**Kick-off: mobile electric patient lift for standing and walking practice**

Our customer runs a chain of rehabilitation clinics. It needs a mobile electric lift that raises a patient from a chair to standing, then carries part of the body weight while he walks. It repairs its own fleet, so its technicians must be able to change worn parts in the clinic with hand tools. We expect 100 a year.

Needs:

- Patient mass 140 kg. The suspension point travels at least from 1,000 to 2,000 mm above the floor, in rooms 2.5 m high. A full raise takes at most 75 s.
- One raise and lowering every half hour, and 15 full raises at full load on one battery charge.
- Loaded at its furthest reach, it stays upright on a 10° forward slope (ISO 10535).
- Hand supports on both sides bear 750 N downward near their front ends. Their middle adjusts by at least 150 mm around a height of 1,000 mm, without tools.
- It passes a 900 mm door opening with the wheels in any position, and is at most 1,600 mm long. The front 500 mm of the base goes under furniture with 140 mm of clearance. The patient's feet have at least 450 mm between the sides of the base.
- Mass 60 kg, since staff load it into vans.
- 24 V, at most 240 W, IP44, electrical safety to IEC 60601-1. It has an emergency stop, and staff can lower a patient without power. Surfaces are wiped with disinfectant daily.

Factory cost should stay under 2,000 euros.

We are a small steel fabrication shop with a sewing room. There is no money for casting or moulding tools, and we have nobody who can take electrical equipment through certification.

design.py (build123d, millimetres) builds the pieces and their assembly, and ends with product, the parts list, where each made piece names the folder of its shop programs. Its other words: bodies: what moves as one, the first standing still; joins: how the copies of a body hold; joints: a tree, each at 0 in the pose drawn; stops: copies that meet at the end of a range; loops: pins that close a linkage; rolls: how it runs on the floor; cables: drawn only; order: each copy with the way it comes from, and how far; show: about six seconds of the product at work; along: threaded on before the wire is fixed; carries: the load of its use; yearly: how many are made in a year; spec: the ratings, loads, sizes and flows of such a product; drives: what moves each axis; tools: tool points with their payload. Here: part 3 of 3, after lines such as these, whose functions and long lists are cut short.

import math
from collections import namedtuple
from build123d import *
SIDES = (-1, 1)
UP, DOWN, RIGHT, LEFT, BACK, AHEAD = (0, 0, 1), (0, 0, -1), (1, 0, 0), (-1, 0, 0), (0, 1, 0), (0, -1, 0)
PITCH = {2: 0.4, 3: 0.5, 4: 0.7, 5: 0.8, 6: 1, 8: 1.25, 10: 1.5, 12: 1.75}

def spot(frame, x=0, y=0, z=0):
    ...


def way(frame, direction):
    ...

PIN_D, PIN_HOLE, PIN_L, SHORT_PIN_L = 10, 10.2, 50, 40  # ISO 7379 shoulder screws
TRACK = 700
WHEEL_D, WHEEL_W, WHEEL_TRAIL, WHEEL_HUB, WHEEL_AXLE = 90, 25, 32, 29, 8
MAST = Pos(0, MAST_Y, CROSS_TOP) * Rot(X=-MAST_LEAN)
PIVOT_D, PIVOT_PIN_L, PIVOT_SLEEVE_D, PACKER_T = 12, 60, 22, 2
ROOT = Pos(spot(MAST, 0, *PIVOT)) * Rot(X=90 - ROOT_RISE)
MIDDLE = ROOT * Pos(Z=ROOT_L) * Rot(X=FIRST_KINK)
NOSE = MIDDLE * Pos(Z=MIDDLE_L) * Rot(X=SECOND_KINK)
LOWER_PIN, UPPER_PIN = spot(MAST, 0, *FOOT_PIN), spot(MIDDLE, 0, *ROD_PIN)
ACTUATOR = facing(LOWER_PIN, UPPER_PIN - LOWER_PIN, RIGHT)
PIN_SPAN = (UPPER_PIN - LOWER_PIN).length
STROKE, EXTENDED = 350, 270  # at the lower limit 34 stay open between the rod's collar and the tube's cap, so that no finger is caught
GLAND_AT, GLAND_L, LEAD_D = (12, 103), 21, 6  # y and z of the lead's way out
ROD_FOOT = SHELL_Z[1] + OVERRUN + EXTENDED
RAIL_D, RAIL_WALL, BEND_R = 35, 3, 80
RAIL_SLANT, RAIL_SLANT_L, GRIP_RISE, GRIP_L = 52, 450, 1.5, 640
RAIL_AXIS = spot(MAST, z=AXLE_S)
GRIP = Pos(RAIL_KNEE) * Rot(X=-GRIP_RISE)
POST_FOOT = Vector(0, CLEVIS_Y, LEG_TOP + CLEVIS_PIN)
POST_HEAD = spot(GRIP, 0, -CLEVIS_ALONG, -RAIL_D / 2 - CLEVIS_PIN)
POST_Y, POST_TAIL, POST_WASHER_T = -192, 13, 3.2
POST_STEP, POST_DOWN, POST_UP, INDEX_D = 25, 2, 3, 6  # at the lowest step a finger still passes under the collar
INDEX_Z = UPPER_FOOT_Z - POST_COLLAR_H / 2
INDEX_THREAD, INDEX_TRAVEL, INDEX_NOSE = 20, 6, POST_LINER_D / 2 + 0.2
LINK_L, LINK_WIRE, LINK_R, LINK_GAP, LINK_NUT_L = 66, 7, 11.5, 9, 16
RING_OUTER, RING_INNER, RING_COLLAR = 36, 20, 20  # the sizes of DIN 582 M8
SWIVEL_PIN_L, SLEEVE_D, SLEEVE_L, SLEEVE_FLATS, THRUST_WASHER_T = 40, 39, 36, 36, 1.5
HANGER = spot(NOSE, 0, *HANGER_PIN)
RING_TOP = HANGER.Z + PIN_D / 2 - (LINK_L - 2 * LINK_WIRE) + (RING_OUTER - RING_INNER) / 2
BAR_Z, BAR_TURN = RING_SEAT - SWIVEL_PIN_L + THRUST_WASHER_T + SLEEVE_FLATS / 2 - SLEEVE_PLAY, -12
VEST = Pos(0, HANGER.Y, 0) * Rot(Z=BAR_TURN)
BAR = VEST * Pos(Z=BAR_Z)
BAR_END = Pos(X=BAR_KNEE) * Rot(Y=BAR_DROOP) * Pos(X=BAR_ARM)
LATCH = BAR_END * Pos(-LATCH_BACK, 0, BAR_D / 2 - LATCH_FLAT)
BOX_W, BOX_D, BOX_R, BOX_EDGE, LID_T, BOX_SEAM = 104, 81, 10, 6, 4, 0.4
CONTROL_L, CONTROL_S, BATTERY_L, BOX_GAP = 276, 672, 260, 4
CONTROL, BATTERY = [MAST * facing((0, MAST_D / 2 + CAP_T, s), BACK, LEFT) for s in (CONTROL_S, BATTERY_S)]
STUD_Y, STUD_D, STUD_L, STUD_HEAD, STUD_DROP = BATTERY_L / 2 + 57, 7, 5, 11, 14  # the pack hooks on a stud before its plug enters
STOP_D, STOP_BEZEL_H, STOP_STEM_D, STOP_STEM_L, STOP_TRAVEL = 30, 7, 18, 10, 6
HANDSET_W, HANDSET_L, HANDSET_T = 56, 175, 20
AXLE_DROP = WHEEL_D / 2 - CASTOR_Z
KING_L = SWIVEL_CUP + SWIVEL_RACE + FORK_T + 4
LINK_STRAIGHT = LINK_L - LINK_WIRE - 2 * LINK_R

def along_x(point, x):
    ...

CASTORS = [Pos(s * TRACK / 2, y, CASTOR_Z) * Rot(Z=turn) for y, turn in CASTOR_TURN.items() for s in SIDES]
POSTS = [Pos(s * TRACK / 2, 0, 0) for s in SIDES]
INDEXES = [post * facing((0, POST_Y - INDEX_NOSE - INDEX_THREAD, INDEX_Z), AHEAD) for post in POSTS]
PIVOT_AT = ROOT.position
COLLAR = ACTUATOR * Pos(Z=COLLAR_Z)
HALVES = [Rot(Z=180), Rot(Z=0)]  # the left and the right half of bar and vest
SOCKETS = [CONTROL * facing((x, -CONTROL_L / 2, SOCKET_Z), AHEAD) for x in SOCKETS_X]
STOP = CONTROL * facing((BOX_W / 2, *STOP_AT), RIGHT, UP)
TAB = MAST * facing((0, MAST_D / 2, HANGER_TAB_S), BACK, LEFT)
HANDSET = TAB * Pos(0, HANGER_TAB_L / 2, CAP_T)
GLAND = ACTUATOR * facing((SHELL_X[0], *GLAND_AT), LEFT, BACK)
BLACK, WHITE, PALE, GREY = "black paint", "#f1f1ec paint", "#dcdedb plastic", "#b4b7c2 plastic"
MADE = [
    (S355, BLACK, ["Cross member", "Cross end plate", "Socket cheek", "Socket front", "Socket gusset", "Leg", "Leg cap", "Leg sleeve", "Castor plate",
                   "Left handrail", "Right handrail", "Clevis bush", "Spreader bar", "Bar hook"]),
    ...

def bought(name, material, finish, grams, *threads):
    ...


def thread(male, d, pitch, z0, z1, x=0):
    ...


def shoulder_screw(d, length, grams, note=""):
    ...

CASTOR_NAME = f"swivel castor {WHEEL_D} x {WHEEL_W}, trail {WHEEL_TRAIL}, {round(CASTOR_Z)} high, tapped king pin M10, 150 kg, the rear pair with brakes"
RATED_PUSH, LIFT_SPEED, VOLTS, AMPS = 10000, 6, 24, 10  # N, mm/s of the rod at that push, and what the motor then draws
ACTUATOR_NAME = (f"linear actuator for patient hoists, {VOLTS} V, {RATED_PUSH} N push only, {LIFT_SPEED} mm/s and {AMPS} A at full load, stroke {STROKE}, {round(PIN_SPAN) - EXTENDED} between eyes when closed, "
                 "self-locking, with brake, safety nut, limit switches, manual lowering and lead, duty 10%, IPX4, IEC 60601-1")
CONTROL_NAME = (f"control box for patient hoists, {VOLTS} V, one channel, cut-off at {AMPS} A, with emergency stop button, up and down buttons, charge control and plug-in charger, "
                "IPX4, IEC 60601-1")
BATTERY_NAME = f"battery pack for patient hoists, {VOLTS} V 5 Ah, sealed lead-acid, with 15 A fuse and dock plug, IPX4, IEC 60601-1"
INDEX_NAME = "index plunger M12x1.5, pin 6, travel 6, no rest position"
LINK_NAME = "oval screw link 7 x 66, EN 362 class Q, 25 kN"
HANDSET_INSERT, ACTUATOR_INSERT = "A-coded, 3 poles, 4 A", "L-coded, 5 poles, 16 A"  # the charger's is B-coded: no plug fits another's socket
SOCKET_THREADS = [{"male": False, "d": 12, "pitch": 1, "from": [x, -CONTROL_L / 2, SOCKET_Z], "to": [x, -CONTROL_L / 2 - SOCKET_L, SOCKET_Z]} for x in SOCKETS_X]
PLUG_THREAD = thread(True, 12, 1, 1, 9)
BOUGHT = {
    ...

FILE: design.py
    "Post set screw, thread lock": {"bought": "ISO4026 M6x16"},
    "Post stop screw, thread lock": {"bought": "ISO4026 M6x12"},
    "Washer M8": {"bought": "ISO7089 M8"},
    "Washer M10": {"bought": "ISO7089 M10"},
    "Lock nut M8": {"bought": "ISO7040 M8"},
    "Lock nut M10": {"bought": "ISO7040 M10"},
    "Leg shear pin": bought("slotted spring pin ISO 13337, 12 x 16", "spring steel", "blackened steel", 4),
    "Swivel lock pin": bought("slotted spring pin ISO 8752, 2.5 x 16", "spring steel", "blackened steel", 0.4) | {"flexible": True},
    "Battery stud": bought("slotted pan head screw with shoulder DIN 923, M5, shoulder 7 x 5", "mild steel", "zinc steel", 4.5, thread(True, 5, PITCH[5], 0, -7)),
    "Pivot washer": bought("washer DIN 1440, 12 x 24 x 3", "mild steel", "zinc steel", 7.5),
    "Thumb screw": bought("knurled thumb screw DIN 464 M5x12", "mild steel", "zinc steel", 16, thread(True, 5, 0.8, 0, -12)),
    "Pivot bolt": shoulder_screw(PIVOT_D, PIVOT_PIN_L, 76),
    "Joint bolt": shoulder_screw(PIN_D, PIN_L, 45),
    "Rod bolt": shoulder_screw(PIN_D, SHORT_PIN_L, 39),
    "Swivel bolt, thread lock": shoulder_screw(PIN_D, SWIVEL_PIN_L, 39, ", cross-drilled"),
    "Pivot bush": bought("flanged composite bush 12 x 14 x 12, flange 20", "mild steel strip with sintered bronze and PTFE lining", "tin-plated steel", 5),
    "Swivel thrust washer": bought("composite thrust washer 10 x 20 x 1.5", "mild steel strip with sintered bronze and PTFE lining", "tin-plated steel", 3),
    "Eye nut": bought("lifting eye nut M8, grade 8, 400 kg, with the ring of DIN 582 and a boss 11 high, cross-drilled", "forged alloy steel 42CrMo4", "zinc steel", 45, thread(False, 8, 1.25, 0, 11)),
    "Hanger link": bought(LINK_NAME, "alloy steel 42CrMo4", "zinc steel", 43, *[thread(True, LINK_WIRE, 1, s * LINK_GAP / 2, s * LINK_STRAIGHT / 2, LINK_R) for s in SIDES]),
    "Hanger link nut": bought(LINK_NAME, "alloy steel 42CrMo4", "zinc steel", 9, thread(False, LINK_WIRE, 1, -LINK_NUT_L / 2, LINK_NUT_L / 2)),
    "Bar foam": bought("slit foam grip tube 36 x 3, self-adhesive, cut to length", "foam", "#343c46 foam", 11),
    "Bar plug": bought("ribbed round insert for tube 30 x 4", "TPE", "black plastic", 4),
    "Rail plug": bought("ribbed round insert for tube 35 x 3", "TPE", "black plastic", 6),
    "Castor head": bought(CASTOR_NAME, "zinc steel", "zinc steel", 60, thread(False, 10, 1.5, 0, -KING_L)),
    "Castor fork": bought(CASTOR_NAME, "zinc steel", "zinc steel", 160),
    "Braked castor fork": bought(CASTOR_NAME, "zinc steel", "zinc steel", 210),
    "Castor wheel": bought(CASTOR_NAME, "polyurethane tread on a pa6 core", "#858b96 rubber", 170),
    "Index plunger body": bought(INDEX_NAME, "zinc steel", "zinc steel", 16, thread(True, 12, 1.5, -1, -INDEX_THREAD)),
    "Index plunger knob": bought(INDEX_NAME, "steel pin, blackened, with a pa6 knob", "black", 16),
    "Actuator case": bought(ACTUATOR_NAME, "PA6-GF30", GREY, 2700),
    "Rear eye": bought(ACTUATOR_NAME, "steel", "blackened steel", 150),
    "Guide tube": bought(ACTUATOR_NAME, "aluminium", "#dfe0e4 anodised aluminium", 1250),  # with the spindle in it
    "Tube cap": bought(ACTUATOR_NAME, "acetal", "#cfd1d6 plastic", 50),
    "Push rod": bought(ACTUATOR_NAME, "stainless steel", "stainless steel", 1200),
    "Rod collar": bought(ACTUATOR_NAME, "PA6-GF30", "#cfd1d6 plastic", 150),
    "Strap adjuster": bought("cam buckle, sprung webbing clip for 38 mm, 500 kg", "zinc steel", "chrome", 80),
    "Seat buckle": bought("locking quick-release harness buckle for 25 mm webbing, two-action, 9 kN", "alloy steel 42CrMo4", "blackened steel", 55),
    "Band buckle": bought("side release buckle for 25 mm webbing, adjustable at both ends", "acetal", "black plastic", 9),
    "Control box": bought(CONTROL_NAME, "PC-ABS V0", PALE, 700, *SOCKET_THREADS),
    "Emergency stop head": bought(CONTROL_NAME, "pa6", "red plastic", 9),
    "Actuator plug": bought(f"M12 plug, {ACTUATOR_INSERT}, IP67, moulded on a 6 mm lead", "pa6", "#c9cacc plastic", 16, PLUG_THREAD),
    "Handset plug": bought(f"M12 plug, {HANDSET_INSERT}, IP67, moulded on a 5 mm lead", "pa6", "#c9cacc plastic", 14, PLUG_THREAD),
    "Charger socket cap": bought("M12 sealing cap", "pa6", "#c9cacc plastic", 3, PLUG_THREAD),
    "Battery pack": bought(BATTERY_NAME, "PC-ABS V0", PALE, 3900),
    "Handset": bought("two-button hand control with hook and lead, 24 V, IPX4", "abs", PALE, 160),
}
PIECES = {name: {"folder": name.lower().replace(" ", "_"), "material": material, "finish": finish} for material, finish, names in MADE for name in names} | BOUGHT


def copies(name, *numbers):
    return [f"{name}-{n}" for n in numbers]


def ones(*names):
    return [f"{name}-1" for name in names]


def count(name, last, first=1):
    return copies(name, *range(first, last + 1))


HANDS = ("left", "right")
CORNERS = ("front left", "front right", "rear left", "rear right")
FORKS = count("Castor fork", 2) + count("Braked castor fork", 2)
VEST_COPIES = [*count("Sling strap", 4), *count("Hook loop", 2), *count("Strap loop", 4), *count("Loop rung", 4), *ones("Chest pad", "Hip pad", "Belly panel", "Crotch pad"), *count("Seat strap", 2),
               *count("Chest band", 2), *count("Hip band", 2), *count("Top band", 2), *count("Vest strap", 4), *count("Adjuster tab", 2), *count("Strap adjuster", 4), *count("Seat buckle", 2), *count("Band buckle", 5)]
BODIES = {
    "frame": ["Cross member-1"],
    "boom": [*ones("Boom root", "Boom middle", "Boom nose", "Boom cap", "Pivot sleeve", "Tip plate", "Rod bolt"), *count("Pivot bush", 2), *count("Boom lug", 2), *count("Tip cheek", 2),
             "Joint bolt-2", *copies("Washer M8", 2, 7), *copies("Lock nut M8", 2, 7), *count("Hanger spacer", 2)],
    "actuator": ones("Actuator case", "Rear eye", "Guide tube", "Tube cap"),
    "rod": ["Push rod-1"],
    "collar": ["Rod collar-1"],
    "hanger": ones("Hanger link", "Hanger link nut"),
    "swivel": ones("Eye nut", "Swivel bolt, thread lock", "Swivel lock pin", "Swivel thrust washer"),
    "bar": [*ones("Spreader bar", "Bar sleeve"), "Washer M10-6", *count("Bar hook", 2), *count("Bar foam", 2), *count("Bar plug", 2),
            *count("Hook latch", 2), *count("Latch screw, thread lock", 4), *VEST_COPIES],
    "stop button": ["Emergency stop head-1"],
}
X_AXIS = list(RIGHT)
ROD_WAY = way(ACTUATOR, UP)

JOINTS = [
    {"name": "actuator foot", "type": "hinge", "on": "frame", "moves": "actuator", "at": LOWER_PIN, "axis": X_AXIS, "range": [-6, 6]},
    {"name": "stroke", "type": "slide", "on": "actuator", "moves": "rod", "at": spot(ACTUATOR, z=ROD_FOOT), "axis": ROD_WAY, "range": [-EXTENDED, STROKE - EXTENDED]},
    {"name": "hand lowering", "type": "hinge", "on": "rod", "moves": "collar", "at": spot(COLLAR), "axis": ROD_WAY, "holds_by": ["Rod collar-1", "Push rod-1"]},
    {"name": "boom", "type": "hinge", "on": "frame", "moves": "boom", "at": PIVOT_AT, "axis": list(LEFT), "range": [-62, 27]},
    {"name": "hanger swing", "type": "hinge", "on": "boom", "moves": "hanger", "at": HANGER, "axis": list(LEFT), "range": [-30, 70], "slack": True},
    {"name": "bar tilt", "type": "hinge", "on": "hanger", "moves": "swivel", "at": [0, HANGER.Y, RING_TOP - RING_OUTER / 2], "axis": list(BACK), "range": [-15, 15], "slack": True},
    {"name": "bar swivel", "type": "hinge", "on": "swivel", "moves": "bar", "at": BAR.position, "axis": list(UP)},
    {"name": "stop button", "type": "slide", "on": "frame", "moves": "stop button", "at": spot(STOP), "axis": way(STOP, DOWN), "range": [0, STOP_TRAVEL]},
]
LOOPS_CLOSED = [{"between": ["rod", "boom"], "at": UPPER_PIN, "axis": X_AXIS}]
STOPS = []
for n, (hand, post) in enumerate(zip(HANDS, POSTS), 1):
    x = post.position.X
    BODIES[f"{hand} rail"] = [f"{hand.capitalize()} handrail-1", *[f"{name}-{n}" for name in ("Rail liner", "Rail plug", "Rail screw, thread lock")], f"Post clevis-{n + 2}", *copies("Clevis screw, thread lock", 2 * n + 3, 2 * n + 4),
                              *copies("Post washer", 2 * n + 3, 2 * n + 4), *copies("Clevis bush", 2 * n + 3, 2 * n + 4), *[f"{name}-{n + 4}" for name in ("Joint bolt", "Washer M8", "Lock nut M8")]]
    BODIES[f"{hand} lower post"] = [*[f"{name}-{n}" for name in ("Lower post", "Post bush", "Post rod")], *copies("Post set screw, thread lock", 2 * n - 1, 2 * n)]
    BODIES[f"{hand} upper post"] = [f"{name}-{n}" for name in ("Upper post", "Post collar", "Post liner", "Post stop screw, thread lock", "Index boss", "Index plunger body")]
    BODIES[f"{hand} knob"] = [f"Index plunger knob-{n}"]
    JOINTS += [
        {"name": f"{hand} post foot", "type": "hinge", "on": "frame", "moves": f"{hand} lower post", "at": along_x(POST_FOOT, x), "axis": X_AXIS, "range": [-8, 8]},
        {"name": f"{hand} post", "type": "slide", "on": f"{hand} lower post", "moves": f"{hand} upper post", "at": [x, POST_Y, INDEX_Z], "axis": list(UP),
         "range": [-POST_DOWN * POST_STEP, POST_UP * POST_STEP], "after": {f"{hand} knob": INDEX_TRAVEL}, "holds_by": [f"Index plunger knob-{n}", f"Post rod-{n}"]},
        {"name": f"{hand} knob", "type": "slide", "on": f"{hand} upper post", "moves": f"{hand} knob", "at": spot(INDEXES[n - 1]), "axis": list(AHEAD), "range": [0, INDEX_TRAVEL]},
        {"name": f"{hand} rail", "type": "hinge", "on": "frame", "moves": f"{hand} rail", "at": along_x(RAIL_AXIS, x / 5), "axis": list(LEFT), "range": [-8, 12]},
    ]
    LOOPS_CLOSED.append({"between": [f"{hand} upper post", f"{hand} rail"], "at": along_x(POST_HEAD, x), "axis": X_AXIS})
    STOPS += [{"joint": f"{hand} post", "at": end, "between": [f"Post stop screw, thread lock-{n}", f"Post rod-{n}"]} for end in (-POST_DOWN * POST_STEP, POST_UP * POST_STEP)]
for n, (corner, castor, fork) in enumerate(zip(CORNERS, CASTORS, FORKS), 1):
    BODIES[f"{corner} fork"], BODIES[f"{corner} wheel"] = [fork], [f"Castor wheel-{n}"]
    JOINTS += [{"name": f"{corner} swivel", "type": "hinge", "on": "frame", "moves": f"{corner} fork", "at": castor.position, "axis": list(UP)},
               {"name": f"{corner} wheel", "type": "hinge", "on": f"{corner} fork", "moves": f"{corner} wheel", "at": spot(castor, WHEEL_TRAIL, 0, AXLE_DROP), "axis": way(castor, BACK)}]


def joined(how, base, *others):
    return [[other, base, how] for other in others]


# All welds are MAG welds, made in jigs before the powder coat; those round sleeves, bushes and the axle are dressed clear of what lies on them.
# The beads are left undrawn
JOINS = [
    *joined("weld", "Cross member-1", *count("Cross end plate", 2), *count("Socket cheek", 2), "Socket front-1", *count("Socket gusset", 2)),
    *[j for n in (1, 2) for j in joined("weld", f"Socket cheek-{n}", f"Socket gusset-{n}", "Socket front-1")],
    *[j for n in (1, 2) for j in joined("weld", f"Leg-{n}", *copies("Leg cap", 2 * n - 1, 2 * n), *count("Leg sleeve", 4 * n, 4 * n - 3), *copies("Castor plate", n, n + 2), *copies("Clevis bush", 2 * n - 1, 2 * n))],
    *[[f"Leg cap-{cap}", f"Castor plate-{plate}", "weld"] for cap, plate in enumerate((1, 3, 2, 4), 1)],
    *[[f"Leg shear pin-{n}", other, "press"] for n in range(1, 9) for other in (f"Leg sleeve-{n}", f"Cross end plate-{(n + 3) // 4}")],
    *joined("weld", "Mast-1", *ones("Mast cap", "Bracket web", "Handset tab", "Box rail"), *count("Mast sleeve", 2), *count("Head packer", 2), *count("Bracket plate", 2)),
    *[j for n in (1, 2) for j in ([f"Head cheek-{n}", f"Head packer-{n}", "weld"], *joined("weld", f"Bracket plate-{n}", "Rail axle-1", "Bracket web-1"))],
    *joined("weld", "Boom root-1", *ones("Boom middle", "Boom cap", "Pivot sleeve")),
    *joined("weld", "Boom middle-1", "Boom nose-1", *count("Boom lug", 2)),
    *[j for n in (1, 2) for j in joined("weld", f"Tip cheek-{n}", "Boom nose-1", "Tip plate-1")],
    *joined("press", "Pivot sleeve-1", *count("Pivot bush", 2)),
    *joined("weld", "Spreader bar-1", "Bar sleeve-1", *count("Bar hook", 2)),
    ["Swivel lock pin-1", "Eye nut-1", "press"],
    *joined("press", "Spreader bar-1", *count("Bar plug", 2)),
    *joined("glue", "Spreader bar-1", *count("Bar foam", 2)),
    *[j for n, hand in enumerate(HANDS, 1) for j in joined("weld", f"{hand.capitalize()} handrail-1", *copies("Clevis bush", 2 * n + 3, 2 * n + 4))],
    *[[f"{name}-{n}", f"{hand.capitalize()} handrail-1", how] for n, hand in enumerate(HANDS, 1) for name, how in (("Rail plug", "press"), ("Rail liner", "glue"))],
    *[[f"{a}-{n}", f"{b}-{n}", "weld"] for n in (1, 2) for a, b in (("Post bush", "Lower post"), ("Post collar", "Upper post"), ("Index boss", "Post collar"))],
    *joined("sew", "Chest pad-1", *count("Chest band", 2), *count("Top band", 2)),
    *joined("sew", "Hip pad-1", *count("Hip band", 2), "Crotch pad-1"),
    *joined("sew", "Crotch pad-1", "Belly panel-1", *count("Seat strap", 2)),
    *[[f"Vest strap-{n}", band, "sew"] for n in range(1, 5) for band in ("Chest band-1", *count("Hip band", 2))],
    # The sprung cam bites on the strap, the harder the more it is pulled
    *[[f"Strap adjuster-{n}", f"Sling strap-{n}", "clamp"] for n in range(1, 5)],
    *[[webbing, f"Vest strap-{n}", "sew"] for n, webbing in enumerate(count("Adjuster tab", 2) + copies("Seat strap", 2, 1), 1)],
    *[j for n in (1, 2) for j in joined("sew", f"Hook loop-{n}", *copies("Sling strap", 2 * n - 1, 2 * n), *copies("Strap loop", 2 * n - 1, 2 * n))],
    *[[f"Loop rung-{n}", f"Strap loop-{n}", "sew"] for n in range(1, 5)],
    *[[f"Hook loop-{n}", f"Bar hook-{n}", "rests"] for n in (1, 2)],
    ["Handset-1", "Handset tab-1", "rests"],  # it hangs on its hook, and is lifted off for use
]


def put(what, direction=None, travel=30, frame=Location(), **more):
    step = {"put": [what] if isinstance(what, str) else what, **more}
    return step | ({"from": way(frame, direction), "travel": travel} if direction else {})


def group(name, *steps):
    return {"group": name, "steps": list(steps)}


def both(name, travel=30, first=1):
    """A left and a right copy, each from its own side."""
    return [put(f"{name}-{first}", LEFT, travel), put(f"{name}-{first + 1}", RIGHT, travel)]


def pinned(bolt, n, side):
    """A shoulder screw from one side, its washer and nut from the other."""
    return [put(bolt, (side, 0, 0), 70), put(f"Washer M8-{n}", (-side, 0, 0), 20), put(f"Lock nut M8-{n}", (-side, 0, 0), 20)]


def leg_steps(n, side):
    out = (side, 0, 0)
    return [
        group(f"leg {n}", put(f"Leg-{n}"), put(count("Leg sleeve", 4 * n, 4 * n - 3), out, 40), put(f"Leg cap-{2 * n - 1}", AHEAD), put(f"Leg cap-{2 * n}", BACK),
              put(copies("Castor plate", n, n + 2), UP), put(copies("Clevis bush", 2 * n - 1, 2 * n), UP, 15),
              *[put([f"Castor head-{k}", FORKS[k - 1], f"Castor wheel-{k}"], DOWN) for k in (n, n + 2)], put(copies("Castor bolt, thread lock", n, n + 2), UP),
              put(f"Post clevis-{n}", UP), put(copies("Clevis screw, thread lock", 2 * n - 1, 2 * n), UP, 50)),
        put(count("Leg shear pin", 4 * n, 4 * n - 3), out, 20), put(f"@leg {n}", out), put(f"Leg clamp-{n}", out, 40), put(count("Leg bolt, thread lock", 4 * n, 4 * n - 3), out, 60)]


def rail_steps(n, side):
    out, hand = (side, 0, 0), HANDS[n - 1]
    return [
        group(f"{hand} rail", put(f"{hand.capitalize()} handrail-1"), put(copies("Clevis bush", 2 * n + 3, 2 * n + 4), DOWN, 15, GRIP), put(f"Rail liner-{n}", (-side, 0, 0), 80), put(f"Rail plug-{n}", AHEAD, 20, GRIP),
              put(f"Post clevis-{n + 2}", DOWN, 20, GRIP), put(copies("Clevis screw, thread lock", 2 * n + 3, 2 * n + 4), DOWN, 50, GRIP)),
        put(f"@{hand} rail", out, 100), put(f"Rail screw, thread lock-{n}", BACK, 20),
        group(f"{hand} upper post", put(f"Upper post-{n}"), put(f"Post collar-{n}", DOWN, 90), put(f"Index boss-{n}", AHEAD, 25), put(f"Post liner-{n}", DOWN, 120)),
        group(f"{hand} post", put(f"Lower post-{n}"), put(f"Post bush-{n}", UP, 60), put(f"Post rod-{n}", UP, 55), put(copies("Post set screw, thread lock", 2 * n - 1, 2 * n), LEFT, 25),
              put(f"@{hand} upper post", UP, 200), put(f"Post stop screw, thread lock-{n}", LEFT, 20), put([f"Index plunger body-{n}", f"Index plunger knob-{n}"], AHEAD, 35)),
        put(f"@{hand} post", AHEAD, 90), put(copies("Post washer", 2 * n - 1, 2 * n), UP, 45), put(copies("Post washer", 2 * n + 3, 2 * n + 4), DOWN, 45),
        *pinned(f"Joint bolt-{n + 2}", n + 2, side), *pinned(f"Joint bolt-{n + 4}", n + 4, side)]


ORDER = [
    put("Cross member-1"), *both("Cross end plate"), put(count("Socket cheek", 2), (0, 1, 1)), put("Socket front-1", AHEAD), *both("Socket gusset"),
    *leg_steps(1, -1), *leg_steps(2, 1),
    group("mast", put("Mast-1"), put("Mast cap-1", UP, 10, MAST), put(count("Mast sleeve", 2), RIGHT, 50), *both("Head packer"), *both("Head cheek"), *both("Bracket plate"),
          put("Bracket web-1", AHEAD), put("Rail axle-1", RIGHT, 150), put(ones("Handset tab", "Box rail"), BACK, 10, MAST)),
    put("@mast", UP, 300, MAST), put(count("Washer M10", 2), LEFT, 20), put(count("Mast bolt", 2), LEFT, 90), put(count("Washer M10", 4, 3), RIGHT, 35), put(count("Lock nut M10", 2), RIGHT, 35),
    put([*BODIES["actuator"], "Push rod-1", "Rod collar-1"], AHEAD, 70, ACTUATOR), *pinned("Joint bolt-1", 1, -1),
    group("boom", put("Boom root-1"), put("Boom cap-1", DOWN, 10, ROOT), put("Pivot sleeve-1", RIGHT, 50), put("Boom middle-1", UP, 20, MIDDLE), put(count("Boom lug", 2), AHEAD, 20, MIDDLE),
          put("Boom nose-1", UP, 20, NOSE), *both("Tip cheek"), put("Tip plate-1", UP, 10, NOSE), *both("Pivot bush", 20)),
    put("@boom", UP, 90), *both("Pivot washer"), put("Pivot bolt-1", LEFT, 85), put("Washer M10-5", RIGHT, 20), put("Lock nut M10-3", RIGHT, 20), *pinned("Rod bolt-1", 7, -1),
    *rail_steps(1, -1), *rail_steps(2, 1),
    put(ones("Control box", "Emergency stop head"), UP, 20, CONTROL), put(count("Box screw", 2), UP, BOX_D + 10, CONTROL),
    put(ones("Actuator plug", "Handset plug", "Charger socket cap"), AHEAD, 15, CONTROL),
    put("Battery stud-1", UP, 15, BATTERY), put("Battery pack-1", path=[way(BATTERY, (0, STUD_DROP, 0)), way(BATTERY, (0, 0, 40))]), put("Thumb screw-1", UP, 20, BATTERY), put("Handset-1", BACK, 30, TAB),
    group("hanger", put("Hanger link-1"), put("Eye nut-1", along="Hanger link-1"), put("Hanger link nut-1", along="Hanger link-1")),
    put("@hanger", DOWN, 70), put(count("Hanger spacer", 2), AHEAD, 40, NOSE * Rot(X=-90)), *pinned("Joint bolt-2", 2, -1),
    group("bar", put("Spreader bar-1"), put("Bar sleeve-1", along="Spreader bar-1"), put(count("Bar hook", 2), DOWN, 12), put(count("Bar foam", 2), in_place="opened"),
          *[put(f"Bar plug-{n}", path=[way(BAR * half * BAR_END, move) for move in ((14.5, 0, 0), (0, 35, 0))]) for n, half in enumerate(HALVES, 1)],
          *[step for n, half in enumerate(HALVES, 1) for step in (put(f"Hook latch-{n}", BACK, 30, BAR * half * LATCH), put(copies("Latch screw, thread lock", 2 * n - 1, 2 * n), UP, 15, BAR * half * LATCH))]),
    put("Washer M10-6", DOWN, 10), put("@bar", DOWN), put("Swivel thrust washer-1", DOWN, 10), put("Swivel bolt, thread lock-1", DOWN, 60), put("Swivel lock pin-1", BACK, 25),
    group("vest", put("Hip pad-1"), put("Belly panel-1", DOWN, 110), put("Crotch pad-1", DOWN, 110), put("Chest pad-1", UP), put(count("Band buckle", 5), AHEAD, 15, VEST),
          put(count("Hip band", 2) + count("Chest band", 2) + count("Top band", 2), in_place="threaded"), put(count("Vest strap", 2), AHEAD, 15, VEST), put(count("Vest strap", 4, 3), BACK, 15, VEST),
          put(copies("Strap adjuster", 1, 4), AHEAD, 15, VEST), put(copies("Strap adjuster", 2, 3), BACK, 15, VEST), put(count("Seat buckle", 2), AHEAD, 15, VEST),
          put(count("Adjuster tab", 2) + count("Seat strap", 2), in_place="threaded")),
    # The loops are sewn to their straps before these are hung, and the hems once they are through their buckles; the cloth is laid in place here
    put("@vest", AHEAD), *[put(count(name, last), in_place="threaded") for name, last in (("Sling strap", 4), ("Hook loop", 2), ("Strap loop", 4), ("Loop rung", 4))],
]


def boom_angle(stroke):
    foot, head = (LOWER_PIN - PIVOT_AT).length, (UPPER_PIN - PIVOT_AT).length
    now, then = [math.acos((foot ** 2 + head ** 2 - span ** 2) / (2 * foot * head)) for span in (PIN_SPAN, PIN_SPAN + stroke)]
    return math.degrees(then - now)


def lift(stroke):
    return {"stroke": stroke, "hanger swing": -boom_angle(stroke)}


SHOW = [
    {"move": lift(-130), "seconds": 1.5},
    {"move": lift(50), "seconds": 2},
    {"move": {**lift(0), "bar swivel": 60, "left knob": INDEX_TRAVEL, "right knob": INDEX_TRAVEL}, "seconds": 0.8},
    {"move": {"bar swivel": -BAR_TURN, "left post": POST_STEP, "right post": POST_STEP, "front left swivel": -20, "front right swivel": -20}, "seconds": 0.8},
    {"move": {"left knob": 0, "right knob": 0, "roll": -300}, "seconds": 1.4},
]


ACTUATOR_PLUG, HANDSET_PLUG = SOCKETS[2], SOCKETS[0]

# Supply: one 24 V rail from the battery pack (5 Ah, 15 A fuse), through its dock plug into the control box; 10 A at the actuator's full load.
#   The system's plug-in mains charger (28.8 V, 0.5 A) goes into the middle socket, and blocks the motor. The box's lamp shows a low battery and the charge.
# Stop button: part of the control box; its latching NC contact lies in the battery feed, and cuts the motor.
# Motor (24 V, 10 A): driven by the control box's one channel, which starts it softly and cuts it at 10 A, the rated push. Two 1.5 mm2 cores in the actuator's lead.
# Brake: mechanical, in the actuator; it needs no output.
# Encoder: none; the lift runs only while a button is held, on the handset or on the box.
# Limit switches: in the actuator. A common and two returns, 0.25 mm2, in its lead, to the same socket.
# Handset: a common, up and down, 0.25 mm2, in its own lead and socket.
# Emergency lowering: by hand at the rod's collar, with no power and no tool.
CABLES = [
    {"d": LEAD_D, "finish": "#d9dadc plastic", "through": [
        ["actuator", spot(GLAND), LEFT], ["actuator", spot(GLAND, z=GLAND_L + 3), LEFT], ["actuator", spot(GLAND, z=58) + Vector(0, 0, -4), [-1, 0, -0.3]], ["frame", [-138, 0, 725], [0, 0.25, -1]], ["frame", [-116, 34, 632], [0.35, 0.45, -1]],
        ["frame", [-48, 112, 552], [0.7, 0.8, -0.1]], ["frame", spot(ACTUATOR_PLUG, z=58), way(ACTUATOR_PLUG, DOWN)], ["frame", spot(ACTUATOR_PLUG, z=30), way(ACTUATOR_PLUG, DOWN)]]},
    {"d": 5, "finish": "#d9dadc plastic", "through": [
        ["frame", spot(HANDSET, 0, 3 - HANDSET_L, HANDSET_T / 2), way(MAST, DOWN)], ["frame", spot(HANDSET, 0, -18 - HANDSET_L, HANDSET_T / 2), way(MAST, DOWN)],
        ["frame", spot(BATTERY, -BOX_W / 2 - 10, BATTERY_L / 2, 20), way(MAST, DOWN)], ["frame", spot(HANDSET_PLUG, z=58) + Vector(44, 0, 0), way(MAST, DOWN)],
        ["frame", spot(HANDSET_PLUG, z=80) + Vector(22, 0, 0), LEFT], ["frame", spot(HANDSET_PLUG, z=58), way(HANDSET_PLUG, DOWN)], ["frame", spot(HANDSET_PLUG, z=30), way(HANDSET_PLUG, DOWN)]]},
]
PAYLOAD_KG = 140
GRIP_LOAD = 750

product = {
    "name": "Mobile electric patient verticalization lift",
    "yearly": 100,
    "pieces": PIECES,
    "bodies": BODIES,
    "joins": JOINS,
    "joints": JOINTS,
    "loops": LOOPS_CLOSED,
    "stops": STOPS,
    "drives": [{"joint": "stroke", "by": ["Actuator case-1", "Push rod-1"], "rated": RATED_PUSH, "peak": RATED_PUSH, "speed": LIFT_SPEED}],  # the control box cuts off at the rated push
    "tools": [{"on": "Spreader bar-1", "at": BAR.position, "payload_kg": PAYLOAD_KG}],
    "carries": [{"on": count("Bar hook", 2), "newtons": round(PAYLOAD_KG * 9.81)}],
    "rolls": {"along": list(AHEAD), "wheels": [[f"{corner} wheel", f"Castor wheel-{n}"] for n, corner in enumerate(CORNERS, 1)]},
    "order": ORDER,
    "cables": CABLES,
    "show": SHOW,
    "spec": {"grams": 60000, "volts": VOLTS, "watts": VOLTS * AMPS, "ip": 44,
             "loads": [{"on": "Left handrail-1", "newtons": GRIP_LOAD, "way": list(DOWN), "at": spot(GRIP, -TRACK / 2, 50 - GRIP_L, RAIL_D / 2)}]},
}
